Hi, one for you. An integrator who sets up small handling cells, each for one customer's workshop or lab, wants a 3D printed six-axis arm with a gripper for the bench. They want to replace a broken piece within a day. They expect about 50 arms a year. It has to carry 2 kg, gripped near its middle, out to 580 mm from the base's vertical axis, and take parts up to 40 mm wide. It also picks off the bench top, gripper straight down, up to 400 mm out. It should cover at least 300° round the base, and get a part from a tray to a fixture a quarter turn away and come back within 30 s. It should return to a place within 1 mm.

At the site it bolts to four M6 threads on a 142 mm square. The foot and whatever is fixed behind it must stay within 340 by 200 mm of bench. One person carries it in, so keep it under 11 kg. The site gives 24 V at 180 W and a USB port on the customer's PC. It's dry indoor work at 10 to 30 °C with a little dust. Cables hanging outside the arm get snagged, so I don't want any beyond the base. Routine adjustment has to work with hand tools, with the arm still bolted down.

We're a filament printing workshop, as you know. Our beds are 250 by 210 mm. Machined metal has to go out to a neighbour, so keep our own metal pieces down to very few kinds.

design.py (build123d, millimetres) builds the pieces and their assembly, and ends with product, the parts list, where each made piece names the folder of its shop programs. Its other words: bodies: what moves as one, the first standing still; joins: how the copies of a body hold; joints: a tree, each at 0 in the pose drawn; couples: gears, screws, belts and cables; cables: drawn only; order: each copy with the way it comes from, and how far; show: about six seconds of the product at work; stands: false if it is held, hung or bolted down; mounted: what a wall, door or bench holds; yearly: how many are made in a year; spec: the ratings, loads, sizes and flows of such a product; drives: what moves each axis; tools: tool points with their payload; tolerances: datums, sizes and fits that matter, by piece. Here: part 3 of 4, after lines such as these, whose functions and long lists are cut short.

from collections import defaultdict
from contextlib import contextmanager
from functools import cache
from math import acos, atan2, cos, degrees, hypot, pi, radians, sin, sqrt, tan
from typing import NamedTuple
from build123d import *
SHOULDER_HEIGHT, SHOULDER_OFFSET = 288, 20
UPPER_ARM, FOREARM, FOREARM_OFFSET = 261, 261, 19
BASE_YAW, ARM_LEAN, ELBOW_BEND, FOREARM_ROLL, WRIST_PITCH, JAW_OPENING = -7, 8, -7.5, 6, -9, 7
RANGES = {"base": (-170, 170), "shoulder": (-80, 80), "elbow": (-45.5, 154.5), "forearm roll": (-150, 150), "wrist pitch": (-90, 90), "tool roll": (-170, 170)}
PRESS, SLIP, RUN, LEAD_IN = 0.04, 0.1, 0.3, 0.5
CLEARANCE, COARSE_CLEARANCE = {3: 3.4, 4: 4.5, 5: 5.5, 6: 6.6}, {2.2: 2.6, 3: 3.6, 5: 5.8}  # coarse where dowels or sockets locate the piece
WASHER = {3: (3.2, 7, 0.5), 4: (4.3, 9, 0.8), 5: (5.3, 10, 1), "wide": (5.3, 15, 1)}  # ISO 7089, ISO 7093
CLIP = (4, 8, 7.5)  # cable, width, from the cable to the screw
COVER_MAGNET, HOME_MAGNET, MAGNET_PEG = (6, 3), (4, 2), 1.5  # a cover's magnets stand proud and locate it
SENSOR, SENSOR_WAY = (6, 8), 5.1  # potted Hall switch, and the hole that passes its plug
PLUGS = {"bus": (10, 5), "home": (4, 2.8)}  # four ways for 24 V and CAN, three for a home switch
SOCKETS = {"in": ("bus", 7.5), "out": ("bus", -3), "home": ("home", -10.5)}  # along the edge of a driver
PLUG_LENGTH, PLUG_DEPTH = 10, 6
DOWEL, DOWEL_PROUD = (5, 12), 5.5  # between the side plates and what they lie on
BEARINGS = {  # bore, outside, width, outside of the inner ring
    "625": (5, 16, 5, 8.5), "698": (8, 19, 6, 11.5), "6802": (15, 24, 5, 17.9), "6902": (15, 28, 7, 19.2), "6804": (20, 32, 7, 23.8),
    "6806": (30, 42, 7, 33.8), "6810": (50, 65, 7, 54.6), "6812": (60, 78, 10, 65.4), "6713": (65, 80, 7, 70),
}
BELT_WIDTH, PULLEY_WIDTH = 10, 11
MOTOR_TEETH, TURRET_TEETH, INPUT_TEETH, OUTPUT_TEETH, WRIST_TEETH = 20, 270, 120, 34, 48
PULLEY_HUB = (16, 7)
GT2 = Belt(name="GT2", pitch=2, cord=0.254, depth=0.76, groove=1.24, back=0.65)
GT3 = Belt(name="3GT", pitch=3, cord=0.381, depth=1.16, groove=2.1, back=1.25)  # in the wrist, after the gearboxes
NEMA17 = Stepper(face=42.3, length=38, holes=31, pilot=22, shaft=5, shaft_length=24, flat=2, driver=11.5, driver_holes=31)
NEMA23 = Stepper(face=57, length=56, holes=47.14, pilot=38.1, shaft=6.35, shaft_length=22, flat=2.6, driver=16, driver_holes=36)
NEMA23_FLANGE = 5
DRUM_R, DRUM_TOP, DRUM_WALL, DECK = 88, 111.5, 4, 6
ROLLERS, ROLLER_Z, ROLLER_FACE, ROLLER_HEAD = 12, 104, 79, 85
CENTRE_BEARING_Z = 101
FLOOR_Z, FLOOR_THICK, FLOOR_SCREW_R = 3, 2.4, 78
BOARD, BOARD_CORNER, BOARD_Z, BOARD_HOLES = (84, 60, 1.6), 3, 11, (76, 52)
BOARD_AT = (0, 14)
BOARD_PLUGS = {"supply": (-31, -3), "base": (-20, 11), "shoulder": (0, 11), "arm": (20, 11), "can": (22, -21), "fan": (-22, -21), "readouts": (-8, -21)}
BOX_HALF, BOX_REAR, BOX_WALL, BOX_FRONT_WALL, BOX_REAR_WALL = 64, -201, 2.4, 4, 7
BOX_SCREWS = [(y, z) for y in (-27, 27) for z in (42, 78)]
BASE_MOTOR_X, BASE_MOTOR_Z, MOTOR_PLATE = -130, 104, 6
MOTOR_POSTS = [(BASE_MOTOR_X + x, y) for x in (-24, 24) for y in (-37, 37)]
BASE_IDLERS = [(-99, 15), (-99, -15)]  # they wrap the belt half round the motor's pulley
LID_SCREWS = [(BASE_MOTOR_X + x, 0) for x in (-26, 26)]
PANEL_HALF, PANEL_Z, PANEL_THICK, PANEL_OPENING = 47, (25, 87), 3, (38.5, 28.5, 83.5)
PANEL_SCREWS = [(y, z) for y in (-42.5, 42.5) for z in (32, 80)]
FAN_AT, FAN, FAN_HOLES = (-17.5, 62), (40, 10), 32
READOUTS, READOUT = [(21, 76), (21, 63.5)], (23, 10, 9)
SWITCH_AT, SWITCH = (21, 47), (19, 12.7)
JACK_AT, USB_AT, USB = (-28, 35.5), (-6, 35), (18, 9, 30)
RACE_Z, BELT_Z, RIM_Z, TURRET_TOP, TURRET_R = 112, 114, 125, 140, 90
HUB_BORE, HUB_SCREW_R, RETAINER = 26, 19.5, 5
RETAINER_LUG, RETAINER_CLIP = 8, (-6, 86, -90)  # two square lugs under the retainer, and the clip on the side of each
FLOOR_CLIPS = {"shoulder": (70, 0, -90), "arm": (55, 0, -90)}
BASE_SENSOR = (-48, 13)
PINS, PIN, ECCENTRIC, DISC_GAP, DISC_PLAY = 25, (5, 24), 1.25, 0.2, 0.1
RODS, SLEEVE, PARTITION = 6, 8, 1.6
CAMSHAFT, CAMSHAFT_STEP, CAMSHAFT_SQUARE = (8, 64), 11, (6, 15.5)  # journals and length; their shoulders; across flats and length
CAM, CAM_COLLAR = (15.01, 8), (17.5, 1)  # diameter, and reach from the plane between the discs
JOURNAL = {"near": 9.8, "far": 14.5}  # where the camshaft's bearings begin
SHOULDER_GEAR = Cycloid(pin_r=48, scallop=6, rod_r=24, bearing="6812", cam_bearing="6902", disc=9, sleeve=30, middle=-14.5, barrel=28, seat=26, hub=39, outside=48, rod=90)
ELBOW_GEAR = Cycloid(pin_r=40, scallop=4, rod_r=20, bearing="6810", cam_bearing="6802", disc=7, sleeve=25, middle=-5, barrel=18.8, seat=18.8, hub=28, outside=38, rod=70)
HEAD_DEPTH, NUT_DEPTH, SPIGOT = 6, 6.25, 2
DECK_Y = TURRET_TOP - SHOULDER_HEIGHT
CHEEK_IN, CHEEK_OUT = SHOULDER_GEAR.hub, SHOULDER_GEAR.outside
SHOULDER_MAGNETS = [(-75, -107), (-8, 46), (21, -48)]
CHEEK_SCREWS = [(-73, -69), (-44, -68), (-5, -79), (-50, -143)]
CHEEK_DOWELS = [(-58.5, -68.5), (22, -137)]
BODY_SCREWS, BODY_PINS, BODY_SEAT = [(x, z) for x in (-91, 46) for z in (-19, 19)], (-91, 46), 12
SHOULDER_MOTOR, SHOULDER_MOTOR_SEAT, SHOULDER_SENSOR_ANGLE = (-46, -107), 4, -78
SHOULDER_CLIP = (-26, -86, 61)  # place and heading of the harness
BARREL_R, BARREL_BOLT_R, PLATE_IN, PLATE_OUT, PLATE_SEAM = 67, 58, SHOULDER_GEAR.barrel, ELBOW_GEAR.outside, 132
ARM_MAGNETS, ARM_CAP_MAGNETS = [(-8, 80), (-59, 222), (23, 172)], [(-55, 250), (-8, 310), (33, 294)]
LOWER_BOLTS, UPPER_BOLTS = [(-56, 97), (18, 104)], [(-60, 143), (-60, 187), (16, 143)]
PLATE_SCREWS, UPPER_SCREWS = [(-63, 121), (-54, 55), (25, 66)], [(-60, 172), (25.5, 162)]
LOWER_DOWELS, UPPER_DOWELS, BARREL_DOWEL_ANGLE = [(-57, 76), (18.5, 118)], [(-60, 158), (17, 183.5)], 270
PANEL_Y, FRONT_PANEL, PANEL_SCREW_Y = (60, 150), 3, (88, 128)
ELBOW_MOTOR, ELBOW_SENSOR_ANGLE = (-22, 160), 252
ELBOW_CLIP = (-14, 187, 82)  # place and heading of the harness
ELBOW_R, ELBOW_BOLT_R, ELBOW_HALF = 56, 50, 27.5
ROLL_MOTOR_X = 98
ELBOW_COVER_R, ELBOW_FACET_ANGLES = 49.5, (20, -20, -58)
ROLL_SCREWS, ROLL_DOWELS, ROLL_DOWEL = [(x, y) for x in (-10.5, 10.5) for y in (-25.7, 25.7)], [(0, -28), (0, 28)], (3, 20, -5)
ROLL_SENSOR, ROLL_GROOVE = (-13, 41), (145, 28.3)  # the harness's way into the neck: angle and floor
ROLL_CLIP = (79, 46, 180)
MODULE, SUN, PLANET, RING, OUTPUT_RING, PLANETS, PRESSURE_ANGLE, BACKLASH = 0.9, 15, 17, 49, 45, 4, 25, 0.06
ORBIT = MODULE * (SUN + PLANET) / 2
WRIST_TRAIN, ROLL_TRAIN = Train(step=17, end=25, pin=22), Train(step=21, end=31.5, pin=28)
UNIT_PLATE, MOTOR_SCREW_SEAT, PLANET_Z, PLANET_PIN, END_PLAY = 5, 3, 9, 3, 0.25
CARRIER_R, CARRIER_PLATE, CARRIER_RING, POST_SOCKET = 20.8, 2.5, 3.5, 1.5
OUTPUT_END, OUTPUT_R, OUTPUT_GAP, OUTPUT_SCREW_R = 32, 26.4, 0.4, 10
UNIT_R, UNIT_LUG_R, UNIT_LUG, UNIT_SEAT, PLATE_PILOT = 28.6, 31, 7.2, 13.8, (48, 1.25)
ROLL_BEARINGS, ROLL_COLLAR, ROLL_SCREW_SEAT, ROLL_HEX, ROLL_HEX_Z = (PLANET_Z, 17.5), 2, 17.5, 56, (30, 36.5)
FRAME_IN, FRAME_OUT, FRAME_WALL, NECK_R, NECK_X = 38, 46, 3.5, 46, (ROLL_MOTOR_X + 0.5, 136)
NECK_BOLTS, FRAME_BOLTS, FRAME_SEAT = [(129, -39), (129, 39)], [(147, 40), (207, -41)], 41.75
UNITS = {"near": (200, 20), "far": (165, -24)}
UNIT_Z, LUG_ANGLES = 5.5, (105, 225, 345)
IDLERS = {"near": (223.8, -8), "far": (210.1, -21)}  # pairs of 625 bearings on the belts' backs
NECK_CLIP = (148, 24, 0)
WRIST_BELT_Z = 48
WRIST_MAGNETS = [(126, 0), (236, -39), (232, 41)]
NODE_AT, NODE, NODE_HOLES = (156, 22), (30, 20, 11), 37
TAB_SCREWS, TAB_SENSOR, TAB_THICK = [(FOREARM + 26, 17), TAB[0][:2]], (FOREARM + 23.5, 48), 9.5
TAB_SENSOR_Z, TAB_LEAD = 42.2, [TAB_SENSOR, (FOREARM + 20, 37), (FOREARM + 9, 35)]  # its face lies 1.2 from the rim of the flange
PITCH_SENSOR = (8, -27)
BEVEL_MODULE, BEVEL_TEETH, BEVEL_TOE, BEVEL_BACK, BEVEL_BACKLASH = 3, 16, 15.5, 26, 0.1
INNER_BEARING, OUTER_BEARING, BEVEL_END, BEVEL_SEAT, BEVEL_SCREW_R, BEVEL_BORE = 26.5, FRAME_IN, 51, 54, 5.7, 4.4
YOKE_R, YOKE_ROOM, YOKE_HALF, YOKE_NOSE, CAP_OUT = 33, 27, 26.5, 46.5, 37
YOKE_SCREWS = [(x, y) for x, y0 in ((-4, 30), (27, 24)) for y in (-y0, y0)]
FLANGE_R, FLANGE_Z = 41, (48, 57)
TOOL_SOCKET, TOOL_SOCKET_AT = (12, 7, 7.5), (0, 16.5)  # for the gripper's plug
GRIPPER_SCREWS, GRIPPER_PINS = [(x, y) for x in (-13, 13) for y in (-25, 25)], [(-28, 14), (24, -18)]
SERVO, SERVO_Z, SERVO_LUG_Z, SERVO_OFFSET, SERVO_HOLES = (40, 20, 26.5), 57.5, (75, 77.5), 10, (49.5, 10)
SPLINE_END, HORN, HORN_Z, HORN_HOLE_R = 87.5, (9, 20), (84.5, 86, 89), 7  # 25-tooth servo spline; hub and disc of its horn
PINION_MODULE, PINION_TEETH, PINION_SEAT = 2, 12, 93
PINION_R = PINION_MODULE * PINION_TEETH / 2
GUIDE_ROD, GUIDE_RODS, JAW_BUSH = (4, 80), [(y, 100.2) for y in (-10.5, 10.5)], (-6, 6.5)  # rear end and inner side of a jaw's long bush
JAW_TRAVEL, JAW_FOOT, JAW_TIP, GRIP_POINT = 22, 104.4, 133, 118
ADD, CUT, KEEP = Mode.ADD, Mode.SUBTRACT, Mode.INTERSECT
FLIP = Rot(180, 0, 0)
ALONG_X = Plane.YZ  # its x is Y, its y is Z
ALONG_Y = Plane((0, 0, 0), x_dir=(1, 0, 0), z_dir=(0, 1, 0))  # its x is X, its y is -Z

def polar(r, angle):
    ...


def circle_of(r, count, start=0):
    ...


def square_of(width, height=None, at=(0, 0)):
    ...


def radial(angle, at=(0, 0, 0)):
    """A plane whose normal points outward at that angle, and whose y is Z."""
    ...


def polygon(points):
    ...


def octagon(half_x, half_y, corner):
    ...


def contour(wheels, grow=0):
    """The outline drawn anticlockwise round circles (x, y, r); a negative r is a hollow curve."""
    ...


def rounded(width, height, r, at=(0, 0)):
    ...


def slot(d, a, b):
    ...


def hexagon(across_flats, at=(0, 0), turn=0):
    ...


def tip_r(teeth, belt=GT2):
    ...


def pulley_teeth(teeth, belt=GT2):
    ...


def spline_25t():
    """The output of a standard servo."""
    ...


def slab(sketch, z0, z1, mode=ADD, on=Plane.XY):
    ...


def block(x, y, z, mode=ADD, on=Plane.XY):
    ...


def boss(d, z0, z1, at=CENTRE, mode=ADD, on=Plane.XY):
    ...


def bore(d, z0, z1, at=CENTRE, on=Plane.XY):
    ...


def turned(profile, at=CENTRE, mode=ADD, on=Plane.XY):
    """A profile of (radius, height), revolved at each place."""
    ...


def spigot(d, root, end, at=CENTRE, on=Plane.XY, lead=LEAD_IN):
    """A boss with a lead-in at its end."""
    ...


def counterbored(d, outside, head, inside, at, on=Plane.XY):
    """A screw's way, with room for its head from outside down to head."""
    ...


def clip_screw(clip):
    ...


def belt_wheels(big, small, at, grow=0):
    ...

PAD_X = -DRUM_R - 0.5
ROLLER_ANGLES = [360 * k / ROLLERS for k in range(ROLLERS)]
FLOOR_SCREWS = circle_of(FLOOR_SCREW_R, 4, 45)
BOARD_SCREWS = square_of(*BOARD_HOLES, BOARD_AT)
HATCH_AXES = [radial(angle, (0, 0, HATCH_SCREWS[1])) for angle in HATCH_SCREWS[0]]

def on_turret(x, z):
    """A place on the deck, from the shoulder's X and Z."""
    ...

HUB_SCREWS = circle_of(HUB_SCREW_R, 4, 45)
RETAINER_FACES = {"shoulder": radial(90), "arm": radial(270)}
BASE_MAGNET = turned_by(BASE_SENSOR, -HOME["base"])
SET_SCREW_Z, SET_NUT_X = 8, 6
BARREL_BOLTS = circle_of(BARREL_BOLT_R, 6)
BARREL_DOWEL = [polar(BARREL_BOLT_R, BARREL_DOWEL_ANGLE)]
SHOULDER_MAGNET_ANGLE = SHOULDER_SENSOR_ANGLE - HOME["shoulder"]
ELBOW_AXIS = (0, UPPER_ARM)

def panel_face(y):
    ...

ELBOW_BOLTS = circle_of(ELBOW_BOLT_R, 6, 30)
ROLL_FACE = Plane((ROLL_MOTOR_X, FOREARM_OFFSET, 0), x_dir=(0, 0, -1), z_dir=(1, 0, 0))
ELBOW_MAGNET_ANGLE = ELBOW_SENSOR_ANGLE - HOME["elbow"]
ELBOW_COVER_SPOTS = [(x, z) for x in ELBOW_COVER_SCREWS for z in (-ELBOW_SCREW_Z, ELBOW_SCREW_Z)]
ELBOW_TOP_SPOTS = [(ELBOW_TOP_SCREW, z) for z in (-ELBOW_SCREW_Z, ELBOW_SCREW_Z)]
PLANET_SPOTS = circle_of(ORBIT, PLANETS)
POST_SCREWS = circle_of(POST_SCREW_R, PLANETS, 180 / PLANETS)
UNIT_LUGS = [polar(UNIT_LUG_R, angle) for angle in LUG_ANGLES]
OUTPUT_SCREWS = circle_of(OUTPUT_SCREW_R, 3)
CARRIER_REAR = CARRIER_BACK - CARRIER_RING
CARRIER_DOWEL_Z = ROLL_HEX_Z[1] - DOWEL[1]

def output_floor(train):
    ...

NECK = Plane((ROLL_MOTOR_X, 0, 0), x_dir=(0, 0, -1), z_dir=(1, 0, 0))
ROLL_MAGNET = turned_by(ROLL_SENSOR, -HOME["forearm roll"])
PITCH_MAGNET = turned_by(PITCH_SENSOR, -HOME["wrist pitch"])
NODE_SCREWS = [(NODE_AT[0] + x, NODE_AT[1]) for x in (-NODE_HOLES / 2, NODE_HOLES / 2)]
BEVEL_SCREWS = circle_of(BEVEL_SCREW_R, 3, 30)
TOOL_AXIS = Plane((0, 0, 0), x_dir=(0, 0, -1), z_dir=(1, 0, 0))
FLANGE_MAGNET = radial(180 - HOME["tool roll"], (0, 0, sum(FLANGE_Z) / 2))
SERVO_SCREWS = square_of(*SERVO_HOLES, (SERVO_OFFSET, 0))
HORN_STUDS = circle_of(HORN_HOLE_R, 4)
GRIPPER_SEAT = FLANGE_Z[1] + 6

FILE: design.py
@cache
def make_bearing(name, ring):
    """Balls and shields are drawn as part of the outer ring"""
    inner, outside, width, shoulder = BEARINGS[name]
    r, land, middle = shoulder / 2, outside / 2 - (outside - inner) / 8, width / 2
    race = lambda gap: [(r + gap, middle - 1), (r + gap - 0.5, middle), (r + gap, middle + 1)]
    with BuildPart() as bearing:
        if ring == "inner":
            turned([(inner / 2, 0), (r, 0), *race(0), (r, width), (inner / 2, width)])
        else:
            turned([(outside / 2, 0), (land, 0), (land, 0.3), (r + 0.05, 0.3), *race(0.05), (r + 0.05, width - 0.3), (land, width - 0.3), (land, width), (outside / 2, width)])
    return bearing.part


@cache
def make_stator(motor):
    """The mounting face is Z = 0, and the shaft points to +Z."""
    half, back = motor.face / 2, -motor.length
    with BuildPart() as stator:
        slab(octagon(half, half, 4.3 if motor is NEMA17 else 2), back, 0)
        if motor is NEMA23:
            for x, y in square_of(motor.face):
                block((x - 10, x + 10), (y - 10, y + 10), (back, -NEMA23_FLANGE), CUT)
            bore(5, -NEMA23_FLANGE, 0, square_of(motor.holes))
        else:
            bore(3, -4.5, 0, square_of(motor.holes))
        boss(motor.pilot, 0, 1.6)
        bore(motor.pilot + 0.4, back + 7.9, -7.9)
        bore(motor.shaft + 0.06, back, 1.6)
        bore(3, back, back + 5.5, square_of(motor.driver_holes))
    return stator.part


@cache
def make_rotor(motor):
    """The encoder's magnet sits on its rear end."""
    with BuildPart() as rotor:
        spigot(motor.shaft, -motor.length, motor.shaft_length, lead=0.4)
        boss(motor.pilot, 8 - motor.length, -8)
        block((motor.flat, motor.shaft), (-motor.shaft, motor.shaft), (2.5, motor.shaft_length), CUT)
    return rotor.part


def socket_plane(motor):
    """The edge of a driver that has the sockets, looking out to +Y."""
    return Plane((0, motor.face / 2, -motor.length - motor.driver / 2), x_dir=(1, 0, 0), z_dir=(0, 1, 0))


@cache
def make_driver(motor):
    """Driver board with its magnetic encoder, in the case it is sold in."""
    half, face = motor.face / 2, -motor.length
    back = face - motor.driver
    with BuildPart() as driver:
        slab(octagon(half, half, 4.3 if motor is NEMA17 else 10), back, face)
        bore(12, face - 2, face)
        counterbored(3, back, face - 8, face, square_of(motor.driver_holes))
        block((-11, 11), (-9, 3), (back, back + 0.6), CUT)
        bore(3, back, back + 0.6, [(x, 8) for x in (-7, 0, 7)])
        for kind, across in SOCKETS.values():
            slab(Pos(across, 0) * plug_outline(kind, -PRESS / 2), -PLUG_DEPTH, 0, CUT, socket_plane(motor))
    return driver.part


def plug_outline(kind, grow=0):
    """Keyed by one cut corner."""
    x, y = (size / 2 + grow for size in PLUGS[kind])
    key = PLUGS[kind][1] / 4
    return polygon([(-x, -y), (x, -y), (x, y - key), (x - key, y), (-x, y)])


@cache
def make_plug(kind):
    with BuildPart() as plug:
        slab(plug_outline(kind), -PLUG_DEPTH, PLUG_LENGTH - PLUG_DEPTH)
    return plug.part


@cache
def make_tool_socket():
    with BuildPart() as socket:
        slab(polygon(square_of(*TOOL_SOCKET[:2])), -TOOL_SOCKET[2], 0)
        slab(plug_outline("bus", -PRESS / 2), -PLUG_DEPTH, 0, CUT)
    return socket.part


@cache
def make_motor_pulley(motor):
    d, hub = PULLEY_HUB
    with BuildPart() as pulley:
        slab(pulley_teeth(MOTOR_TEETH), 0, PULLEY_WIDTH)
        boss(d, -hub, 0)
        boss(d, PULLEY_WIDTH, PULLEY_WIDTH + 1)
        bore(motor.shaft + 0.02, -hub, PULLEY_WIDTH + 1)
        bore(3, 0, d / 2, on=radial(0, (0, 0, -hub / 2)))
    return pulley.part


def wrist_belt_wheels(side):
    return [(*UNITS[side], tip_r(OUTPUT_TEETH, GT3)), (*IDLERS[side], -BEARINGS["625"][1] / 2 - GT3.back), (FOREARM, 0, tip_r(WRIST_TEETH, GT3))]


def base_belt_wheels():
    ring, motor = belt_wheels(TURRET_TEETH, MOTOR_TEETH, (BASE_MOTOR_X, 0))
    left, right = [(*at, -BEARINGS["625"][1] / 2 - GT2.back) for at in BASE_IDLERS]
    return [ring, left, motor, right]


BELTS = {
    "base": (GT2, base_belt_wheels()),
    "shoulder": (GT2, belt_wheels(INPUT_TEETH, MOTOR_TEETH, SHOULDER_MOTOR)),
    "elbow": (GT2, belt_wheels(INPUT_TEETH, MOTOR_TEETH, (ELBOW_MOTOR[0], ELBOW_MOTOR[1] - UPPER_ARM))),
    "near": (GT3, wrist_belt_wheels("near")),
    "far": (GT3, wrist_belt_wheels("far")),
}


@cache
def make_belt(name):
    """Only the back of the belt is drawn, without its teeth"""
    profile, wheels = BELTS[name]
    with BuildPart() as belt:
        slab(contour(wheels, profile.back), 0, BELT_WIDTH)
        slab(contour(wheels, 0.03), 0, BELT_WIDTH, CUT)
    return belt.part


@cache
def make_servo():
    length, width, height = SERVO
    with BuildPart() as servo:
        slab(rounded(length, width, 1.5, (SERVO_OFFSET, 0)), SERVO_Z, SERVO_Z + height)
        slab(rounded(SERVO_HOLES[0] + 5, width - 2, 1.5, (SERVO_OFFSET, 0)), *SERVO_LUG_Z)
        bore(CLEARANCE[3], *SERVO_LUG_Z, SERVO_SCREWS)
        bore(6.1, SERVO_Z + height - 6, SERVO_Z + height)
        bore(9.2, SERVO_Z + height - 6.1, SERVO_Z + height - 3.9)
    return servo.part


@cache
def make_servo_spline():
    top = SERVO_Z + SERVO[2]
    with BuildPart() as output:
        boss(9, top - 6, top - 4)
        boss(6, top - 4, top + 0.4)
        slab(spline_25t(), top, SPLINE_END)
        bore(3, SPLINE_END - 6, SPLINE_END)
    return output.part


@cache
def make_servo_horn():
    foot, disc, top = HORN_Z
    with BuildPart() as horn:
        boss(HORN[0], foot, disc)
        boss(HORN[1], disc, top)
        slab(spline_25t(), foot, SPLINE_END, CUT)
        bore(3.2, SPLINE_END, top)
        bore(3, disc, top, HORN_STUDS)
    return horn.part


@cache
def make_gripper_node():
    with BuildPart() as node:
        slab(rounded(*NODE[:2], 2), 0, NODE[2])
        slab(slot(6.5, (-NODE_HOLES / 2, 0), (NODE_HOLES / 2, 0)), 0, 2)
        bore(CLEARANCE[3], 0, 2, [(-NODE_HOLES / 2, 0), (NODE_HOLES / 2, 0)])
    return node.part


@cache
def make_fan():
    size, thick = FAN
    with BuildPart() as fan:
        slab(rounded(size, size, 3), 0, thick)
        bore(size - 2, 0, thick)
        boss(20, 1, thick)
        for angle in range(0, 360, 90):
            block((-1, 1), (thick - 1.5, thick), (9, size / 2 - 0.5), on=radial(angle))
        for angle in range(0, 350, 51):
            slab(polygon([(-4, 1.5), (-3, 1.5), (4, 7.5), (3, 7.5)]), 9, 18, on=radial(angle))
        bore(CLEARANCE[3], 0, thick, square_of(FAN_HOLES))
    return fan.part


def snap_wings(width):
    """The sprung wings at both ends of a unit that snaps into the panel."""
    edge, catch = width / 2, -PANEL_THICK - SLIP
    for side in (-1, 1):
        block((side * (edge - 1.6), side * edge), (-3.3, 3.3), (-8, -0.5), CUT)
        slab(polygon([(side * x, -z) for x, z in ((edge - 0.7, -8), (edge, -8), (edge + 0.6, catch), (edge, catch), (edge, -1), (edge - 0.7, -1))]), -3, 3, on=ALONG_Y)


@cache
def make_panel_module(width, height, depth):
    """A readout or an adapter that snaps into the panel from outside."""
    with BuildPart() as module:
        block((-width / 2, width / 2), (-height / 2, height / 2), (-depth, 0))
        slab(rounded(width + 2, height + 2, 1), 0, 1.5)
        block((-width / 3, width / 3), (-height / 4, height / 4), (0.8, 1.5), CUT)
        snap_wings(width)
    return module.part


@cache
def make_power_switch():
    with BuildPart() as switch:
        block((-SWITCH[0] / 2, SWITCH[0] / 2), (-SWITCH[1] / 2, SWITCH[1] / 2), (-11, 0))
        block((-10.5, 10.5), (-7.5, 7.5), (0, 2))
        slab(polygon([(-8.3, -2), (8.3, -2), (8.3, -5.1), (-8.3, -3.1)]), -5, 5, on=ALONG_Y)
        for x in (-3.5, 3.5):
            block((x - 0.4, x + 0.4), (-2.4, 2.4), (-17.1, -11))
        snap_wings(SWITCH[0])
    return switch.part


@cache
def make_power_jack():
    with BuildPart() as jack:
        turned([(0, -13), (3.25, -13), (3.25, -8), (4, -8), (4, 0), (5, 0), (5, 2), (2.9, 2), (2.9, -7), (1, -7), (1, 1), (0, 1)])
    return jack.part


@cache
def make_jack_nut():
    with BuildPart() as nut:
        slab(hexagon(10), 0, 2)
        bore(8, 0, 2)
    return nut.part


# ================================================================ places, in the order of assembly
# Machine screws without a lock nut or flange nut go in with a thread lock that is safe on plastics. Gears, pins and racks are greased.
# Steel pins and rods that are glued are set in epoxy.
BASE = Rot(0, 0, BASE_YAW)
TURRET = Location()
SHOULDER = Pos(SHOULDER_OFFSET, 0, SHOULDER_HEIGHT) * Rot(90, 0, 0)
ARM = SHOULDER * Rot(0, 0, ARM_LEAN)
ELBOW_PIVOT = ARM * Pos(*ELBOW_AXIS)
ELBOW = ELBOW_PIVOT * Rot(0, 0, ELBOW_BEND)
FORE = ELBOW * Pos(0, FOREARM_OFFSET) * Rot(FOREARM_ROLL, 0, 0)
WRIST = FORE * Pos(FOREARM, 0) * Rot(0, 0, WRIST_PITCH)
TOOL = WRIST * TOOL_AXIS.location
TOOL_PLUG = TOOL * Pos(*TOOL_SOCKET_AT, FLANGE_Z[1])
ROLL_UNIT = ELBOW * ROLL_FACE.location
WRIST_UNIT = {
    "near": FORE * Pos(*UNITS["near"], UNIT_Z) * Rot(0, 0, 180),
    "far": FORE * Pos(*UNITS["far"], -UNIT_Z) * Rot(0, 0, 90) * FLIP,
}
PANEL = BASE * ALONG_X.offset(BOX_REAR).location
SIDE = {"near": Location(), "far": FLIP}
SIGN = {"near": 1, "far": -1}
UP, DOWN = (0, 0, 1), (0, 0, -1)
OUTPUT_SLEEVE = {ELBOW_GEAR: "Output sleeve", SHOULDER_GEAR: "Long output sleeve"}
CARRIER_TURNS, SUN_TURNS = OUTPUT_RING / (OUTPUT_RING - RING), 1 + RING / SUN  # to one of the output ring, and to one of the carrier: 48 in all

places, bodies = defaultdict(list), defaultdict(list, base=[])
joins, joints, couples, motors = [], [], [], {}
order = []
open_groups = [order]


def point(frame, *xyz):
    return [round(v, 4) for v in (frame * Pos(*xyz)).position]


def heading(frame, way=UP):
    return [round(v, 6) for v in ((frame * Pos(*way)).position - frame.position).normalized()]


def spots(frame, at, z, flip=False):
    return [frame * Pos(x, y, z) * (FLIP if flip else Location()) for x, y in at]


def name_copy(piece, at, body):
    places[piece].append(at)
    bodies[body].append(f"{piece}-{len(places[piece])}")
    return bodies[body][-1]


def step(copies, frame, way, travel):
    open_groups[-1].append({"put": list(copies), **({"from": heading(frame, way), "travel": travel} if open_groups[-1] else {})})


def put(piece, at, body, way=UP, travel=40, **held):
    """Places copies of a piece. way: where they come from, in their own frame. held: press=, glue= or snap= a copy."""
    frames = at if isinstance(at, list) else [at]
    copies = [name_copy(piece, frame, body) for frame in frames]
    step(copies, frames[0], way, travel)
    joins.extend([copy, other, how] for how, other in held.items() for copy in copies)
    return copies if isinstance(at, list) else copies[0]


@contextmanager
def group(name, frame, way=UP, travel=120):
    """What is put inside is built aside, and then comes in as one."""
    open_groups.append([])
    yield
    steps = open_groups.pop()
    open_groups[-1].append({"group": name, "steps": steps})
    step([f"@{name}"], frame, way, travel)


def hinge(name, on, frame, moves=None, limits=None):
    joints.append({"name": name, "type": "hinge", "on": on, "moves": moves or name, "at": point(frame, 0, 0, 0), "axis": heading(frame), **({"range": limits} if limits else {})})


def travel_of(axis, pose):
    """An axis's range, from the pose in which it stands."""
    return [end - pose for end in RANGES[axis]]


def couple(follows, drive, between, **how):
    couples.append({"follows": follows, "drive": drive, "between": between, **how})


def screws(size, at, body):
    return put(f"Screw {size}", at, body, travel=int(size.split("x")[1]) + 12)


def tapping_screws(length, at, body):
    return put(f"Tapping screw {length}", at, body, travel=length + 10)


def washed_screws(size, at, body):
    """Screws that bear on a slot or a wide hole have a washer."""
    d = int(size[1])
    put(f"Washer M{d}", at, body, travel=30)
    return screws(size, [frame * Pos(0, 0, WASHER[d][2]) for frame in at], body)


def cable_clip(frame, clip, face, body):
    x, y, angle = clip
    put("Cable clip", frame * Pos(x, y, face) * Rot(0, 0, angle), body, travel=20)
    tapping_screws(9.5, spots(frame, [clip_screw(clip)], face + 2), body)

def dowels(frame, at, face, body, host):
    """They stand out of both sides of what the side plates lie on."""
    for side in ("near", "far"):
        put("Plate dowel", spots(frame, at, SIGN[side] * (face + DOWEL_PROUD - DOWEL[1]), side == "far"), body, travel=20, press=host)


def inserts(d, at, body, host):
    return put(f"Insert M{d}", at, body, travel=20, press=host)


def bearing(name, at, outer_body, inner_body, way=UP, travel=40, host=None):
    rings = [name_copy(f"Bearing {name} {ring} ring", at, body) for ring, body in (("outer", outer_body), ("inner", inner_body))]
    step(rings, at, way, travel)
    if host:
        joins.append([rings[0], host, "press"])
    return rings


def belt_idler(name, foot, body, screw):
    """Two bearings, side by side on a screw."""
    width = BEARINGS["625"][2]
    for z in (0, width):
        bearing("625", foot * Pos(0, 0, z), name, body, travel=20)
    put(f"Button screw {screw}", foot * Pos(0, 0, 2 * width), body, travel=30)
    hinge(name, body, foot * Pos(0, 0, width))


def belt(piece, at, body):
    copy = name_copy(piece, at, body)
    open_groups[-1].append({"put": [copy], "in_place": "wound"})
    return copy


def home_magnet(mouth, body, host):
    """mouth: the pocket's mouth, looking out."""
    put("Home magnet", mouth * Pos(0, 0, -HOME_MAGNET[1]), body, travel=15, glue=host)


def home_sensor(mouth, body, host):
    put("Hall sensor", mouth * Pos(0, 0, -SENSOR[1]), body, travel=20, glue=host)


def frame_magnets(frame, at, face, side, body, host):
    depth = face - MAGNET_PEG - COVER_MAGNET[1]
    return put("Cover magnet", spots(frame, at, SIGN[side] * depth, side == "far"), body, travel=15, glue=host)


def cover(piece, frame, at, face, side, body, mates):
    with group(piece.lower(), frame, (0, 0, SIGN[side]), 60):
        shell = put(piece, frame, body)
        magnets = put("Cover magnet", spots(frame, at, SIGN[side] * (face - MAGNET_PEG), side == "far"), body, DOWN, 15, glue=shell)
    joins.extend([a, b, "magnet"] for a, b in zip(magnets, mates))


def stepper(axis, motor, frame, body, socket_turn, shaft_turn=0):
    """A motor with its driver."""
    size, rotor_body = "23" if motor is NEMA23 else "17", f"{axis} motor"
    stator, rotor = name_copy(f"NEMA {size} stator", frame, body), name_copy(f"NEMA {size} rotor", frame * Rot(0, 0, shaft_turn), rotor_body)
    step([stator, rotor], frame, UP, 80)
    hinge(rotor_body, body, frame)
    back = frame * Rot(0, 0, socket_turn)
    driver = put(f"Driver {round(motor.face)}", back, body, DOWN)
    screws("M3x12", spots(back, square_of(motor.driver_holes), -motor.length - 8, flip=True), body)
    motors[axis] = {"by": [stator, rotor], "driver": driver, "socket": back * socket_plane(motor).location}


def plug_in(axis, body, *sockets):
    for kind, across in (SOCKETS[name] for name in sockets):
        put("Plug" if kind == "bus" else "Home plug", motors[axis]["socket"] * Pos(across, 0), body, travel=10, press=motors[axis]["driver"])


def bolt_nema23(face, head, body):
    """The nuts slide in behind the flange, two from each side. Their teeth hold them there, so the belt is set from the front with a key alone."""
    holes = square_of(NEMA23.holes)
    for pair, way in ((holes[:2], (0, 1, 0)), (holes[2:], (0, -1, 0))):
        put("Flange nut M4", spots(face, pair, -NEMA23_FLANGE, flip=True), body, way, 120)
    washed_screws("M4x16", spots(face, holes, head), body)


def motor_pulley(axis, motor, frame, teeth_z):
    at = frame * Pos(0, 0, teeth_z)
    pulley = put(f"Motor pulley {'23' if motor is NEMA23 else '17'}", at, f"{axis} motor")
    put("Set screw M3x5", at * radial(0, (motor.flat + 5, 0, -PULLEY_HUB[1] / 2)).location, f"{axis} motor", travel=15)
    return pulley


def fit_base():
    drum = put("Base drum", BASE, "base")
    inserts(4, spots(BASE * ALONG_X.location, BOX_SCREWS, PAD_X, flip=True), "base", drum)
    home_sensor(BASE * Pos(*BASE_SENSOR, DRUM_TOP), "base", drum)
    for k, angle in enumerate(ROLLER_ANGLES, 1):
        axle, face = BASE * radial(angle, (0, 0, ROLLER_Z)).location, ROLLER_FACE - SLIP - BEARINGS["625"][2]
        bearing("625", axle * Pos(0, 0, face), f"roller {k}", "base", (0, 1, 0), 25)
        put("Lock nut M5", axle * Pos(0, 0, face) * FLIP, "base", (0, -1, 0), 25)
        put("Button screw M5x20", axle * Pos(0, 0, ROLLER_HEAD), "base")
        hinge(f"roller {k}", "base", axle * Pos(0, 0, face + 2.5))
    bearing("6810", BASE * Pos(0, 0, CENTRE_BEARING_Z), "base", "turret", DOWN, 120, drum)
    with group("turret", TURRET):
        turret = put("Turret", TURRET, "turret")
        inserts(4, spots(TURRET, HUB_SCREWS, CENTRE_BEARING_Z + RUN, flip=True), "turret", turret)
        inserts(5, spots(TURRET, [on_turret(*at) for at in BODY_SCREWS], TURRET_TOP), "turret", turret)
        put("Locating pin", spots(TURRET, [on_turret(x, 0) for x in BODY_PINS], TURRET_TOP - PIN[1] / 2), "turret", press=turret)
        home_magnet(Pos(*BASE_MAGNET, RACE_Z + 0.5) * FLIP, "turret", turret)
    with group("retainer", TURRET, DOWN, 120):
        put("Turret retainer", TURRET, "turret")
        for lug in RETAINER_FACES.values():
            cable_clip(TURRET * lug.location, RETAINER_CLIP, RETAINER_LUG / 2, "turret")
    screws("M4x12", spots(TURRET, HUB_SCREWS, CENTRE_BEARING_Z - RETAINER, flip=True), "turret")
    hinge("base", "base", TURRET, "turret", travel_of("base", -BASE_YAW))
    with group("floor", BASE, DOWN, 40):
        put("Base floor", BASE, "base")
        put("Distribution board", BASE * Pos(*BOARD_AT, BOARD_Z), "base")
        tapping_screws(9.5, spots(BASE, BOARD_SCREWS, BOARD_Z + BOARD[2]), "base")
        for clip in FLOOR_CLIPS.values():
            cable_clip(BASE, clip, BOARD_Z, "base")
    tapping_screws(9.5, spots(BASE, FLOOR_SCREWS, FLOOR_Z, flip=True), "base")

    with group("motor box", BASE, (-1, 0, 0), 80):
        box = put("Motor box", BASE, "base")
        inserts(4, spots(BASE, MOTOR_POSTS, BASE_MOTOR_Z), "base", box)
    screws("M4x10", spots(BASE * ALONG_X.location, BOX_SCREWS, PAD_X - BOX_FRONT_WALL, flip=True), "base")
    face, head = BASE * Pos(BASE_MOTOR_X, 0, BASE_MOTOR_Z), MOTOR_PLATE - 2
    with group("base motor", BASE, UP, 130):
        stepper("base", NEMA23, face, "base", 0)
        plug_in("base", "base", "in", "home")
        pulley = motor_pulley("base", NEMA23, face, BELT_Z - 0.5 - BASE_MOTOR_Z)
        plate = put("Base motor plate", BASE, "base")
        bolt_nema23(face, head, "base")
        inserts(5, spots(BASE, BASE_IDLERS, BELT_Z), "base", plate)
        for k, foot in enumerate(spots(BASE, BASE_IDLERS, BELT_Z), 1):
            belt_idler(f"base idler {k}", foot, "base", "M5x16")
    screws("M4x10", spots(BASE, MOTOR_POSTS, BASE_MOTOR_Z + head), "base")
    couple("base motor", "base", [pulley, turret], belt=belt("Base belt", BASE * Pos(0, 0, BELT_Z), "base"))
    outside = lambda at: PANEL * Pos(*at, -PANEL_THICK) * FLIP
    with group("rear panel", PANEL, DOWN, 60):
        panel = put("Rear panel", PANEL, "base")
        put("Fan", PANEL * Pos(*FAN_AT), "base")
        screws("M3x20", [outside(at) for at in square_of(FAN_HOLES, at=FAN_AT)], "base")
        put("Lock nut M3", spots(PANEL, square_of(FAN_HOLES, at=FAN_AT), FAN[1]), "base", travel=20)
        put("Readout", [outside(at) for at in READOUTS], "base", snap=panel)
        put("Power switch", outside(SWITCH_AT), "base", snap=panel)
        put("USB CAN adapter", outside(USB_AT), "base", snap=panel)
        put("Power jack", outside(JACK_AT), "base")
        put("Jack nut", PANEL * Pos(*JACK_AT), "base")
    tapping_screws(9.5, [outside(at) for at in PANEL_SCREWS], "base")
    put("Box lid", BASE, "base", travel=60)
    tapping_screws(9.5, spots(BASE, LID_SCREWS, BASE_MOTOR_Z + MOTOR_PLATE + 4), "base")
    put("Drum hatch", BASE, "base", (0, 1, 0))
    for axis in HATCH_AXES:
        tapping_screws(9.5, BASE * axis.offset(DRUM_R).location, "base")


def fit_cycloid(axis, gear, frame, angle, fixed, ring, cage):
    """All that goes into a barrel, from the far side. The carriers stand with frame; the barrel has turned by angle."""
    size, cam_body = axis.capitalize(), f"{axis} camshaft"
    middle = frame * Pos(0, 0, gear.middle)
    cam = middle * Rot(0, 0, PINS * angle)
    with group(f"{axis} near carrier", frame, DOWN):
        carrier = put(f"{size} near carrier", frame, fixed)
        bearing("698", middle * Pos(0, 0, JOURNAL["near"]), fixed, cam_body, DOWN, host=carrier)
        sleeves = put(OUTPUT_SLEEVE[gear], spots(middle, circle_of(gear.rod_r, RODS), -gear.sleeve / 2), fixed, DOWN)
    put("Ring pin", spots(frame * Rot(0, 0, angle), circle_of(gear.pin_r, PINS), -gear.barrel), ring, DOWN)
    hinge(cam_body, fixed, middle)
    with group(f"{axis} cam set", frame, DOWN):
        shaft = put("Camshaft", cam, cam_body)
        for side in ("near", "far"):
            disc_body, centre = f"{axis} {side} disc", cam * SIDE[side] * Pos(0, ECCENTRIC)
            with group(disc_body, cam * SIDE[side], UP, 70):
                disc = put(f"{size} cycloidal disc", middle * Pos(*polar(SIGN[side] * ECCENTRIC, 90 + PINS * angle)) * SIDE[side], disc_body)
                _, inner = bearing(gear.cam_bearing, centre * Pos(0, 0, CAM_COLLAR[1]), disc_body, cam_body, DOWN, host=disc)
            joins.append([inner, shaft, "press"])
            hinge(disc_body, cam_body, cam * Pos(0, SIGN[side] * ECCENTRIC, SIGN[side] * gear.disc / 2))
            couple(disc_body, cam_body, [disc, sleeves[0]], ratio=-1)
    couples.insert(-2, {"follows": cam_body, "drive": axis, "ratio": PINS, "between": [disc, cage]})
    with group(f"{axis} far carrier", frame, DOWN):
        carrier = put(f"{size} far carrier", frame * FLIP, fixed)
        bearing("698", middle * FLIP * Pos(0, 0, JOURNAL["far"]), fixed, cam_body, DOWN, host=carrier)


def fit_cycloid_drive(axis, gear, frame, angle, fixed, motor_pulley_copy):
    """The rods through a gearbox, its pulley and its belt."""
    rods, head, cam_body = circle_of(gear.rod_r, RODS), gear.outside - HEAD_DEPTH, f"{axis} camshaft"
    screws(f"M5x{gear.rod}", spots(frame, rods, -head, flip=True), fixed)
    put("Lock nut M5", spots(frame, rods, gear.outside - NUT_DEPTH), fixed, travel=20)
    at = frame * Rot(0, 0, PINS * angle) * Pos(0, 0, -gear.outside - 0.5) * FLIP
    across = at * radial(0, (0, 0, SET_SCREW_Z)).location
    with group(f"{axis} pulley", at, UP, 40):
        pulley = put("Input pulley", at, cam_body)
        put("Nut M3", across * Pos(0, 0, SET_NUT_X) * Rot(0, 0, 90), cam_body, (1, 0, 0), 20)
    put("Set screw M3x8", across * Pos(0, 0, CAMSHAFT_SQUARE[0] / 2 + 8), cam_body, travel=50)
    loop = belt(f"{axis.capitalize()} belt", frame * Pos(0, 0, -gear.outside - 2 - BELT_WIDTH), fixed)
    couple(f"{axis} motor", cam_body, [motor_pulley_copy, pulley], belt=loop)


def train_piece(train, name):
    return f"Roll {name.lower()}" if train is ROLL_TRAIN else name


def fit_planets(axis, train, frame, body, way, turn=0):
    """Carrier and stepped planets, as one set. turn: how far the output ring has turned."""
    cage, own = frame * Rot(0, 0, CARRIER_TURNS * turn), f"{axis} carrier"
    pin_z = train.end + END_PLAY + CARRIER_PLATE - train.pin
    with group(f"{axis} planets", frame, way, 60):
        carrier = put(train_piece(train, "Planet carrier"), cage, own)
        put(train_piece(train, "Planet pin"), spots(cage, PLANET_SPOTS, pin_z), own, DOWN, press=carrier)
        if train is ROLL_TRAIN:
            put("Carrier dowel", cage * Pos(0, 0, CARRIER_DOWEL_Z), own, travel=20, glue=carrier)
        planets = []
        for k in range(PLANETS):
            angle = CARRIER_TURNS * turn + 360 * k / PLANETS
            at = frame * Rot(0, 0, angle) * Pos(ORBIT, 0) * Rot(0, 0, -angle * RING / PLANET)
            planets.append(put(train_piece(train, "Planet gear"), at, f"{axis} planet {k + 1}", DOWN))
        put("Carrier ring", cage, own, DOWN)
        put("Post screw", spots(cage, POST_SCREWS, CARRIER_REAR, flip=True), own, travel=25)
    hinge(own, body, frame * Pos(0, 0, train.step + 2))
    for k, (x, y) in enumerate(PLANET_SPOTS, 1):
        hinge(f"{axis} planet {k}", own, cage * Pos(x, y, train.step))
    return planets


def couple_planets(axis, output, planets, sun, fixed_ring, output_ring):
    couple(f"{axis} carrier", output, [planets[0], output_ring], ratio=CARRIER_TURNS, planet=True)
    for k, planet in enumerate(planets, 1):
        couple(f"{axis} planet {k}", f"{axis} carrier", [planet, fixed_ring], ratio=-RING / PLANET, planet=True)
    couple(f"{axis} motor", f"{axis} carrier", [sun, planets[0]], ratio=SUN_TURNS, planet=True)


def fit_gear_motor(axis, train, frame, body, plate, socket_turn, turn=0):
    shaft_turn = SUN_TURNS * CARRIER_TURNS * turn
    stepper(axis, NEMA17, frame, body, socket_turn, shaft_turn)
    put(plate, frame, body)
    put("Button screw M3x6", spots(frame, square_of(NEMA17.holes), MOTOR_SCREW_SEAT), body, travel=18)
    return put(train_piece(train, "Sun gear"), frame * Rot(0, 0, shaft_turn), f"{axis} motor", press=motors[axis]["by"][1])


def fit_forearm_half(side, axis):
    """A half of the frame with the gearbox that it carries."""
    unit, out = WRIST_UNIT[side], f"{axis} output"
    frame = put(f"Forearm {side} frame", FORE, "forearm")
    inserts(3, spots(unit, UNIT_LUGS, UNIT_SEAT, flip=True), "forearm", frame)
    magnets = frame_magnets(FORE, WRIST_MAGNETS, FRAME_OUT, side, "forearm", frame)
    idler = spots(FORE, [IDLERS[side]], SIGN[side] * FRAME_OUT, side == "far")[0]
    put("Wide washer M5", idler, "forearm")
    put("Washer M5", idler * Pos(0, 0, WASHER["wide"][2]), "forearm")
    belt_idler(f"{side} idler", idler * Pos(0, 0, WASHER["wide"][2] + WASHER[5][2]), "forearm", "M5x20")
    put("Flange nut M5", idler * Pos(0, 0, -FRAME_WALL) * FLIP, "forearm", travel=70)
    bearing("6804", WRIST * SIDE[side] * Pos(0, 0, OUTER_BEARING), "forearm", f"{side} side gear", DOWN, 60, frame)
    _, inner = bearing("6806", unit * Pos(0, 0, FRAME_IN - UNIT_Z), "forearm", out, DOWN, 60, frame)
    with group(f"{axis} output pulley", unit, UP, 40):
        pulley = put("Output pulley", unit, out)
        inserts(3, spots(unit, OUTPUT_SCREWS, OUTPUT_END, flip=True), out, pulley)
    joins.append([inner, pulley, "press"])
    output_ring = put("Wrist output ring", unit, out, DOWN, 60)
    put("Countersunk screw M3x8", spots(unit, OUTPUT_SCREWS, output_floor(WRIST_TRAIN) + SLIP, flip=True), out, travel=60)
    hinge(out, "forearm", unit * Pos(0, 0, FRAME_IN - UNIT_Z + 3.5))
    planets = fit_planets(axis, WRIST_TRAIN, unit, "forearm", DOWN)
    fixed_ring = put("Wrist fixed ring", unit, "forearm", DOWN)
    with group(f"{axis} gear motor", unit, DOWN, 60):
        sun = fit_gear_motor(axis, WRIST_TRAIN, unit, "forearm", "Wrist motor plate", -90)
    screws("M3x20", spots(unit, UNIT_LUGS, 0, flip=True), "forearm")
    plug_in(axis, "forearm", "in", "out")
    if side == "far":
        cable_clip(FORE, NECK_CLIP, -FRAME_IN, "forearm")
    else:
        home_magnet(FORE * NECK.location * Pos(*ROLL_MAGNET, NECK_X[0] - ROLL_MOTOR_X) * FLIP, "forearm", frame)
        home_sensor(FORE * Pos(FOREARM + PITCH_SENSOR[0], PITCH_SENSOR[1], FRAME_OUT), "forearm", frame)
    return {"pulley": pulley, "magnets": magnets, "train": (planets, sun, fixed_ring, output_ring)}


def side_gear_frame(side):
    return WRIST * SIDE[side] * Rot(0, 0, 180 / BEVEL_TEETH)


def bevel_gear(name, frame, body, travel):
    with group(name, frame, DOWN, travel):
        gear = put("Bevel gear", frame, body)
        inserts(3, spots(frame, BEVEL_SCREWS, BEVEL_TOE, flip=True), body, gear)
    return gear


def fit_differential():
    yoke = put("Yoke", WRIST, "yoke")
    bearing("6804", TOOL * Pos(0, 0, INNER_BEARING), "yoke", "tool", DOWN, 60, yoke)
    output = bevel_gear("output bevel", TOOL, "tool", 80)
    put("Bearing spacer", TOOL * Pos(0, 0, INNER_BEARING + BEARINGS["6804"][2]), "tool")
    bearing("6804", TOOL * Pos(0, 0, OUTER_BEARING), "yoke", "tool", host=yoke)
    for side in ("near", "far"):
        body, frame = f"{side} side gear", WRIST * SIDE[side]
        with group(body, frame, UP, 40):
            cap = put("Yoke cap", frame, "yoke")
            bearing("6804", frame * Pos(0, 0, INNER_BEARING), "yoke", body, DOWN, host=cap)
            gear = bevel_gear(f"{side} bevel", side_gear_frame(side), body, 60)
            put("Bearing spacer", frame * Pos(0, 0, INNER_BEARING + BEARINGS["6804"][2]), body)
            if side == "near":
                home_magnet(frame * Pos(*PITCH_MAGNET, CAP_OUT), "yoke", cap)
        tapping_screws(13, spots(frame, YOKE_SCREWS, YOKE_HALF + 5), "yoke")
        hinge(body, "yoke", frame * Pos(0, 0, INNER_BEARING + 3.5))
        couple(body, "tool roll", [gear, output], ratio=-1)
    with group("flange", TOOL):
        flange = put("Tool flange", TOOL, "tool")
        inserts(3, spots(TOOL, GRIPPER_SCREWS, FLANGE_Z[1]), "tool", flange)
        put("Tool pin", spots(TOOL, GRIPPER_PINS, FLANGE_Z[1] - 6), "tool", glue=flange)
        home_magnet(TOOL * FLANGE_MAGNET.offset(FLANGE_R).location, "tool", flange)
    screws("M3x40", spots(TOOL, BEVEL_SCREWS, BEVEL_SEAT), "tool")
    socket = put("Tool socket", TOOL_PLUG, "tool", travel=20, glue=flange)
    put("Plug", TOOL_PLUG, "tool", travel=10, press=socket)
    hinge("wrist pitch", "forearm", WRIST, "yoke", travel_of("wrist pitch", WRIST_PITCH))
    hinge("tool roll", "yoke", TOOL * Pos(0, 0, 36), "tool", travel_of("tool roll", 0))


def fit_forearm():
    """The two halves close round the roll bearings, the output ring and the differential."""
    halves = {}
    with group("forearm far half", FORE, DOWN):
        halves["far"] = fit_forearm_half("far", "tool roll")
    with group("differential", FORE):
        fit_differential()
    with group("forearm near half", FORE):
        halves["near"] = fit_forearm_half("near", "wrist pitch")
    screws("M5x90", spots(FORE, FRAME_BOLTS, FRAME_SEAT), "forearm")
    put("Lock nut M5", spots(FORE, FRAME_BOLTS, -FRAME_SEAT, flip=True), "forearm")
    screws("M4x35", spots(FORE, NECK_BOLTS, 12.5), "forearm")
    put("Lock nut M4", spots(FORE, NECK_BOLTS, -12.5, flip=True), "forearm")
    # Each wrist motor turns with the sum or the difference of pitch and roll; a couple names one of the two, and the drives' "with" the other
    for side, axis, drive in (("near", "wrist pitch", "wrist pitch"), ("far", "tool roll", "far side gear")):
        body, far = f"{side} side gear", side == "far"
        pulley = put("Wrist pulley", side_gear_frame(side), body)
        screws("M3x40", spots(side_gear_frame(side), BEVEL_SCREWS, BEVEL_SEAT), body)
        loop = belt(f"Wrist {side} belt", FORE * Pos(0, 0, -WRIST_BELT_Z - BELT_WIDTH if far else WRIST_BELT_Z), "forearm")
        couple(f"{axis} output", drive, [halves[side]["pulley"], pulley], belt=loop)
        couple_planets(axis, f"{axis} output", *halves[side]["train"])
    put("Gripper node", FORE * Pos(*NODE_AT, FRAME_OUT), "forearm")
    tapping_screws(9.5, spots(FORE, NODE_SCREWS, FRAME_OUT + 2), "forearm")
    with group("sensor tab", FORE):
        tab = put("Sensor tab", FORE, "forearm")
        home_sensor(FORE * Pos(*TAB_SENSOR, TAB_SENSOR_Z) * FLIP, "forearm", tab)
    tapping_screws(9.5, spots(FORE, TAB_SCREWS, FRAME_OUT + 3), "forearm")
    return halves


def fit_elbow():
    body = put("Elbow body", ELBOW, "elbow")
    inserts(3, spots(ROLL_UNIT, ROLL_SCREWS, 0), "elbow", body)
    put("Roll dowel", spots(ROLL_UNIT, ROLL_DOWELS, ROLL_DOWEL[2]), "elbow", travel=20, glue=body)
    cable_clip(ELBOW, ROLL_CLIP, ELBOW_GEAR.barrel, "elbow")
    home_sensor(ROLL_UNIT * Pos(*ROLL_SENSOR), "elbow", body)
    home_magnet(ELBOW * radial(ELBOW_MAGNET_ANGLE).offset(ELBOW_R).location, "elbow", body)
    fit_cycloid("elbow", ELBOW_GEAR, ELBOW_PIVOT, ELBOW_BEND, "upper arm", "elbow", body)
    for side in ("far", "near"):  # the near lid closes over the harness's loop
        with group(f"elbow {side} lid", ELBOW * SIDE[side], UP, 60):
            lid = put("Elbow lid", ELBOW * SIDE[side], "elbow")
            bearing("6810", ELBOW * SIDE[side] * Pos(0, 0, ELBOW_GEAR.seat), "elbow", "upper arm", DOWN, host=lid)
    screws("M4x50", spots(ELBOW, ELBOW_BOLTS, ELBOW_HALF - 4.5), "elbow")
    put("Nut M4", spots(ELBOW, ELBOW_BOLTS, 4.5 - ELBOW_HALF, flip=True), "elbow")
    hinge("elbow", "upper arm", ELBOW, "elbow", travel_of("elbow", ELBOW_BEND))

    with group("roll gear motor", ROLL_UNIT, UP, 70):
        sun = fit_gear_motor("forearm roll", ROLL_TRAIN, ROLL_UNIT, "elbow", "Roll motor plate", 0, FOREARM_ROLL)
    plug_in("forearm roll", "elbow", "in", "out", "home")
    with group("roll bearings", ROLL_UNIT, UP, 40):
        fixed_ring = put("Roll fixed ring", ROLL_UNIT, "elbow")
        for z in ROLL_BEARINGS[::-1]:
            bearing("6713", ROLL_UNIT * Pos(0, 0, z), "forearm", "elbow", DOWN)
    screws("M3x25", spots(ROLL_UNIT, ROLL_SCREWS, ROLL_SCREW_SEAT), "elbow")
    planets = fit_planets("forearm roll", ROLL_TRAIN, ROLL_UNIT, "elbow", UP, FOREARM_ROLL)
    output_ring = put("Roll output ring", FORE * NECK.location, "forearm")
    hinge("forearm roll", "elbow", ROLL_UNIT * Pos(0, 0, ROLL_BEARINGS[1]), "forearm", travel_of("forearm roll", FOREARM_ROLL))
    couple_planets("forearm roll", "forearm roll", planets, sun, fixed_ring, output_ring)
    halves = fit_forearm()
    for side in ("near", "far"):
        put(f"Elbow {side} cover", ELBOW, "elbow", (0, 0, SIGN[side]), 80)
    tapping_screws(9.5, spots(ELBOW * ALONG_Y.location, ELBOW_COVER_SPOTS, FOREARM_OFFSET - ELBOW_COVER_R, flip=True), "elbow")
    tapping_screws(9.5, spots(ELBOW * ALONG_Y.location, ELBOW_TOP_SPOTS, 77), "elbow")
    return halves


def fit_upper_arm():
    magnets = {}

    def plate_screws(side, at):
        screws("M3x12", spots(ARM, at, SIGN[side] * (PLATE_OUT - 3.2), side == "far"), "upper arm")

    def lower_plate(side):
        with group(f"{side} lower plate", ARM * SIDE[side], UP, 80):
            plate = put(f"Lower {side} plate", ARM, "upper arm")
            bearing("6812", ARM * SIDE[side] * Pos(0, 0, SHOULDER_GEAR.seat), "upper arm", "turret", DOWN, host=plate)
            magnets[side] = frame_magnets(ARM, ARM_MAGNETS[:1], PLATE_OUT, side, "upper arm", plate)
        plate_screws(side, PLATE_SCREWS)

    core = put("Arm core", ARM, "upper arm")
    for side in ("near", "far"):
        inserts(3, spots(ARM, PLATE_SCREWS + UPPER_SCREWS, SIGN[side] * PLATE_IN, side == "far"), "upper arm", core)
    dowels(ARM, LOWER_DOWELS + UPPER_DOWELS, PLATE_IN, "upper arm", core)
    home_sensor(ELBOW_PIVOT * radial(ELBOW_SENSOR_ANGLE).offset(ELBOW_R + 1.5).location * FLIP, "upper arm", core)
    put("Arm front panel", ARM, "upper arm", (1, 0, 0))
    for y in PANEL_SCREW_Y:
        tapping_screws(9.5, ARM * ALONG_X.location * Pos(y, 0, panel_face(y) - 1.5), "upper arm")
    lower_plate("far")
    with group("shoulder barrel", ARM, UP, 80):
        barrel = put("Shoulder barrel", ARM, "upper arm")
        dowels(ARM, BARREL_DOWEL, PLATE_IN, "upper arm", barrel)
        home_magnet(ARM * radial(SHOULDER_MAGNET_ANGLE).offset(BARREL_R).location, "upper arm", barrel)
        fit_cycloid("shoulder", SHOULDER_GEAR, SHOULDER, ARM_LEAN, "turret", "upper arm", barrel)
    lower_plate("near")  # it closes over the harness's loop
    hinge("shoulder", "turret", SHOULDER, "upper arm", travel_of("shoulder", ARM_LEAN))

    face = ARM * Pos(*ELBOW_MOTOR, -PLATE_IN) * FLIP
    with group("far upper plate", ARM, DOWN, 100):
        stepper("elbow", NEMA17, face, "upper arm", 0)
        plug_in("elbow", "upper arm", "in", "out", "home")
        pulley = motor_pulley("elbow", NEMA17, face, PLATE_OUT + 1.5 - PLATE_IN)
        plate = put("Upper far plate", ARM, "upper arm", DOWN)
        washed_screws("M3x8", spots(face, square_of(NEMA17.holes), 4), "upper arm")
        magnets["far"] += frame_magnets(ARM, ARM_MAGNETS[1:] + ARM_CAP_MAGNETS, PLATE_OUT, "far", "upper arm", plate)
    plate_screws("far", UPPER_SCREWS)
    with group("elbow and forearm", ARM, UP, 160):
        halves = fit_elbow()
    with group("near upper plate", ARM, UP, 60):
        plate = put("Upper near plate", ARM, "upper arm")
        magnets["near"] += frame_magnets(ARM, ARM_MAGNETS[1:] + ARM_CAP_MAGNETS, PLATE_OUT, "near", "upper arm", plate)
        cable_clip(ARM, ELBOW_CLIP, PLATE_OUT, "upper arm")
    plate_screws("near", UPPER_SCREWS)
    bolts, head = BARREL_BOLTS + LOWER_BOLTS + UPPER_BOLTS, PLATE_OUT - HEAD_DEPTH
    screws("M5x70", spots(ARM, bolts, head), "upper arm")
    put("Lock nut M5", spots(ARM, bolts, NUT_DEPTH - PLATE_OUT, flip=True), "upper arm", travel=20)
    fit_cycloid_drive("elbow", ELBOW_GEAR, ELBOW_PIVOT, ELBOW_BEND, "upper arm", pulley)
    return magnets, halves


def fit_gripper():
    shut = degrees(JAW_OPENING / PINION_R)
    turn, frames, jaws = TOOL * Rot(0, 0, -shut), [TOOL, TOOL * Rot(0, 0, 180)], []
    with group("gripper", TOOL, UP, 40):
        body = put("Gripper body", TOOL, "tool")
        with group("jaws and pinion", TOOL, UP, 40):
            for k, frame in enumerate(frames, 1):
                with group(f"jaw {k}", frame, (1, 0, 0), 50):
                    jaws.append(put("Jaw", frame * Pos(JAW_OPENING, 0), f"jaw {k}"))
                    put("Jaw pad", frame * Pos(JAW_OPENING, 0), f"jaw {k}", (-1, 0, 0), 15, glue=jaws[-1])
            pinion = put("Gripper pinion", turn, "pinion", DOWN)
        put("Guide rod", spots(TOOL * ALONG_X.location, GUIDE_RODS, -GUIDE_ROD[1] / 2), "tool", travel=90, glue=body)
        with group("servo", TOOL, DOWN, 60):
            servo = [name_copy("Servo case", TOOL, "tool"), name_copy("Servo spline", turn, "pinion")]
            step(servo, TOOL, UP, 60)
            put("Servo horn", turn, "pinion")
            put("Set screw M3x8", spots(turn, HORN_STUDS, HORN_Z[1] + 8), "pinion", travel=15)
        tapping_screws(9.5, spots(TOOL, SERVO_SCREWS, SERVO_LUG_Z[0], flip=True), "tool")
        put("Button screw M3x10", TOOL * Pos(0, 0, PINION_SEAT), "pinion", travel=55)
    for k, (frame, jaw) in enumerate(zip(frames, jaws), 1):
        joints.append({"name": f"jaw {k}", "type": "slide", "on": "tool", "moves": f"jaw {k}", "at": point(frame, JAW_OPENING, *GUIDE_RODS[1]), "axis": heading(frame, (1, 0, 0))})
        couple(f"jaw {k}", "gripper", [jaw, pinion], ratio=-radians(PINION_R))
    screws("M3x12", spots(TOOL, GRIPPER_SCREWS, GRIPPER_SEAT), "tool")
    hinge("gripper", "tool", TOOL * Pos(0, 0, HORN_Z[0]), "pinion", [round(shut - degrees(JAW_TRAVEL / PINION_R), 1), round(shut - 0.2, 1)])
    motors["gripper"] = {"by": servo}


def fit_robot():
    fit_base()
    with group("turret body", TURRET):
        body = put("Turret body", SHOULDER, "turret")
        for side in ("near", "far"):
            inserts(4, spots(SHOULDER, CHEEK_SCREWS, SIGN[side] * CHEEK_IN, side == "far"), "turret", body)
        dowels(SHOULDER, CHEEK_DOWELS, CHEEK_IN, "turret", body)
        home_sensor(SHOULDER * radial(SHOULDER_SENSOR_ANGLE).offset(BARREL_R + 1.5).location * FLIP, "turret", body)
    screws("M5x20", spots(SHOULDER * ALONG_Y.location, BODY_SCREWS, DECK_Y + BODY_SEAT), "turret")
    face, head, cheek_magnets = SHOULDER * Pos(*SHOULDER_MOTOR, -CHEEK_IN) * FLIP, CHEEK_OUT - 4.5, {}
    with group("far cheek", SHOULDER, DOWN, 140):
        stepper("shoulder", NEMA23, face, "turret", -90)
        plug_in("shoulder", "turret", "in", "home")
        pulley = motor_pulley("shoulder", NEMA23, face, CHEEK_OUT + 1.5 - CHEEK_IN)
        cheek = put("Far cheek", SHOULDER, "turret", DOWN)
        bolt_nema23(face, SHOULDER_MOTOR_SEAT, "turret")
        cheek_magnets["far"] = frame_magnets(SHOULDER, SHOULDER_MAGNETS, CHEEK_OUT, "far", "turret", cheek)
    screws("M4x12", spots(SHOULDER, CHEEK_SCREWS, -head, flip=True), "turret")
    with group("arm", SHOULDER, UP, 160):
        arm_magnets, halves = fit_upper_arm()
    with group("near cheek", SHOULDER, UP, 60):
        cheek = put("Near cheek", SHOULDER, "turret")
        cheek_magnets["near"] = frame_magnets(SHOULDER, SHOULDER_MAGNETS, CHEEK_OUT, "near", "turret", cheek)
        cable_clip(SHOULDER, SHOULDER_CLIP, CHEEK_OUT, "turret")
    screws("M4x12", spots(SHOULDER, CHEEK_SCREWS, head), "turret")
    fit_cycloid_drive("shoulder", SHOULDER_GEAR, SHOULDER, ARM_LEAN, "turret", pulley)
    fit_gripper()
    for side in ("near", "far"):
        cover(f"Shoulder {side} cover", SHOULDER, SHOULDER_MAGNETS, CHEEK_OUT, side, "turret", cheek_magnets[side])
        cover(f"Arm {side} cover", ARM, ARM_MAGNETS, PLATE_OUT, side, "upper arm", arm_magnets[side][:3])
        cover(f"Arm {side} cap", ARM, ARM_CAP_MAGNETS, PLATE_OUT, side, "upper arm", arm_magnets[side][3:])
        cover(f"Wrist {side} cover", FORE, WRIST_MAGNETS, FRAME_OUT, side, "forearm", halves[side]["magnets"])


fit_robot()


# ================================================================ harness
def run(kind, *legs):
    """The cores of a cable, side by side over legs of (body, frame, places). A corner is rounded to three diameters."""
    d, *colours = kind
    spread = d / 2 / sin(pi / len(colours)) if len(colours) > 1 else 0
    route = [(body, Vector(point(frame, *at[:3])), heading(frame, at[3:]) if at[3:] else None) for body, frame, way in legs for at in way]
    stations = []
    for k, (body, at, fixed) in enumerate(route):
        ways = [(b[1] - a[1]).normalized() for a, b in zip(route[max(k - 1, 0):k + 1], route[max(k, 1):k + 2])]
        if fixed or len(ways) == 1:
            stations += [(body, at, Vector(fixed or ways[0]))]
        else:
            reach = max((3.05 * d + spread) * tan(radians(ways[0].get_angle(ways[1])) / 2), 1)
            stations += [(body, at - ways[0] * reach, ways[0]), (body, at + ways[1] * reach, ways[1])]
    cores, last = [{"d": d, "finish": colour, "through": []} for colour in colours], stations[0][2]
    across = Plane((0, 0, 0), z_dir=last).x_dir
    for body, at, way in stations:
        across, last = (across - (last + way) * across.dot(way) / (1 + last.dot(way))).normalized(), way
        for core, (x, y) in zip(cores, circle_of(spread, len(cores), 45)):
            core["through"].append([body, [round(v, 2) for v in at + across * x + way.cross(across) * y], [round(v, 3) for v in way]])
    return cores


def wrap(r, z, start, end):
    """Places along an arc round Z."""
    count, sense = int(abs(end - start) / 50) + 1, 90 if end > start else -90
    return [(*polar(r, angle), z, *polar(1, angle + sense), 0) for angle in (start + (end - start) * k / count for k in range(count + 1))]


def loop_end(r, z, angle, reach, *way):
    """The tip of a rolling loop, where the cable turns back."""
    return [(*polar(r, angle + degrees(reach / r)), z, *way)]

def from_board(outlet, top, shift=0):
    x, y = (a + b for a, b in zip(BOARD_AT, BOARD_PLUGS[outlet]))
    return [(x, y + shift, BOARD_Z + BOARD[2]), (x, y + shift, top)]


def at_plug(axis, body, socket, length):
    """The straight piece of a cable at a driver's plug."""
    way = [(SOCKETS[socket][1], 0, PLUG_LENGTH - PLUG_DEPTH + z) for z in (length, 0)]
    return body, motors[axis]["socket"], way[::-1] if socket == "out" else way


def in_clip(clip, face, turn=0):
    """The straight piece of a cable through its clip."""
    x, y, angle = clip
    return [(x + dx, y + dy, face + CLIP[0] / 2 + 1, *polar(1, angle + turn), 0) for dx, dy in (polar(way * CLIP[1] / 2, angle + turn) for way in (-1, 1))]


def drum_loop(outlet, top, high, end):
    """From the board to a clip on the floor, round the drum's free side and back, and up through a clip on the retainer."""
    plug, clipped, turn = from_board(outlet, top), in_clip(FLOOR_CLIPS[outlet], BOARD_Z), -128
    r, _, low = clipped[0][:3]
    loop = [*wrap(r, low, -30, turn), *loop_end(r, (low + high) / 2, turn, (low - high) / 2, *UP), *wrap(r, high, turn, end), (*polar(r + 4, end + 20), high)]
    rising = in_clip(RETAINER_CLIP, RETAINER_LUG / 2, 180)
    x, _, z = rising[0][:3]
    return ("base", BASE, [*plug, (r, plug[0][1], top), (r, plug[0][1], low), *clipped, *loop]), ("turret", TURRET * RETAINER_FACES[outlet].location, [(x, high, z), *rising])


def from_sensor(k, body, length):
    return body, places["Hall sensor"][k], [(0, 0, 0), (0, 0, -length)]


PLUS, MINUS, SIGNAL, CAN_HIGH, CAN_LOW = (f"{colour} plastic" for colour in ("red", "black", "white", "yellow", "green"))
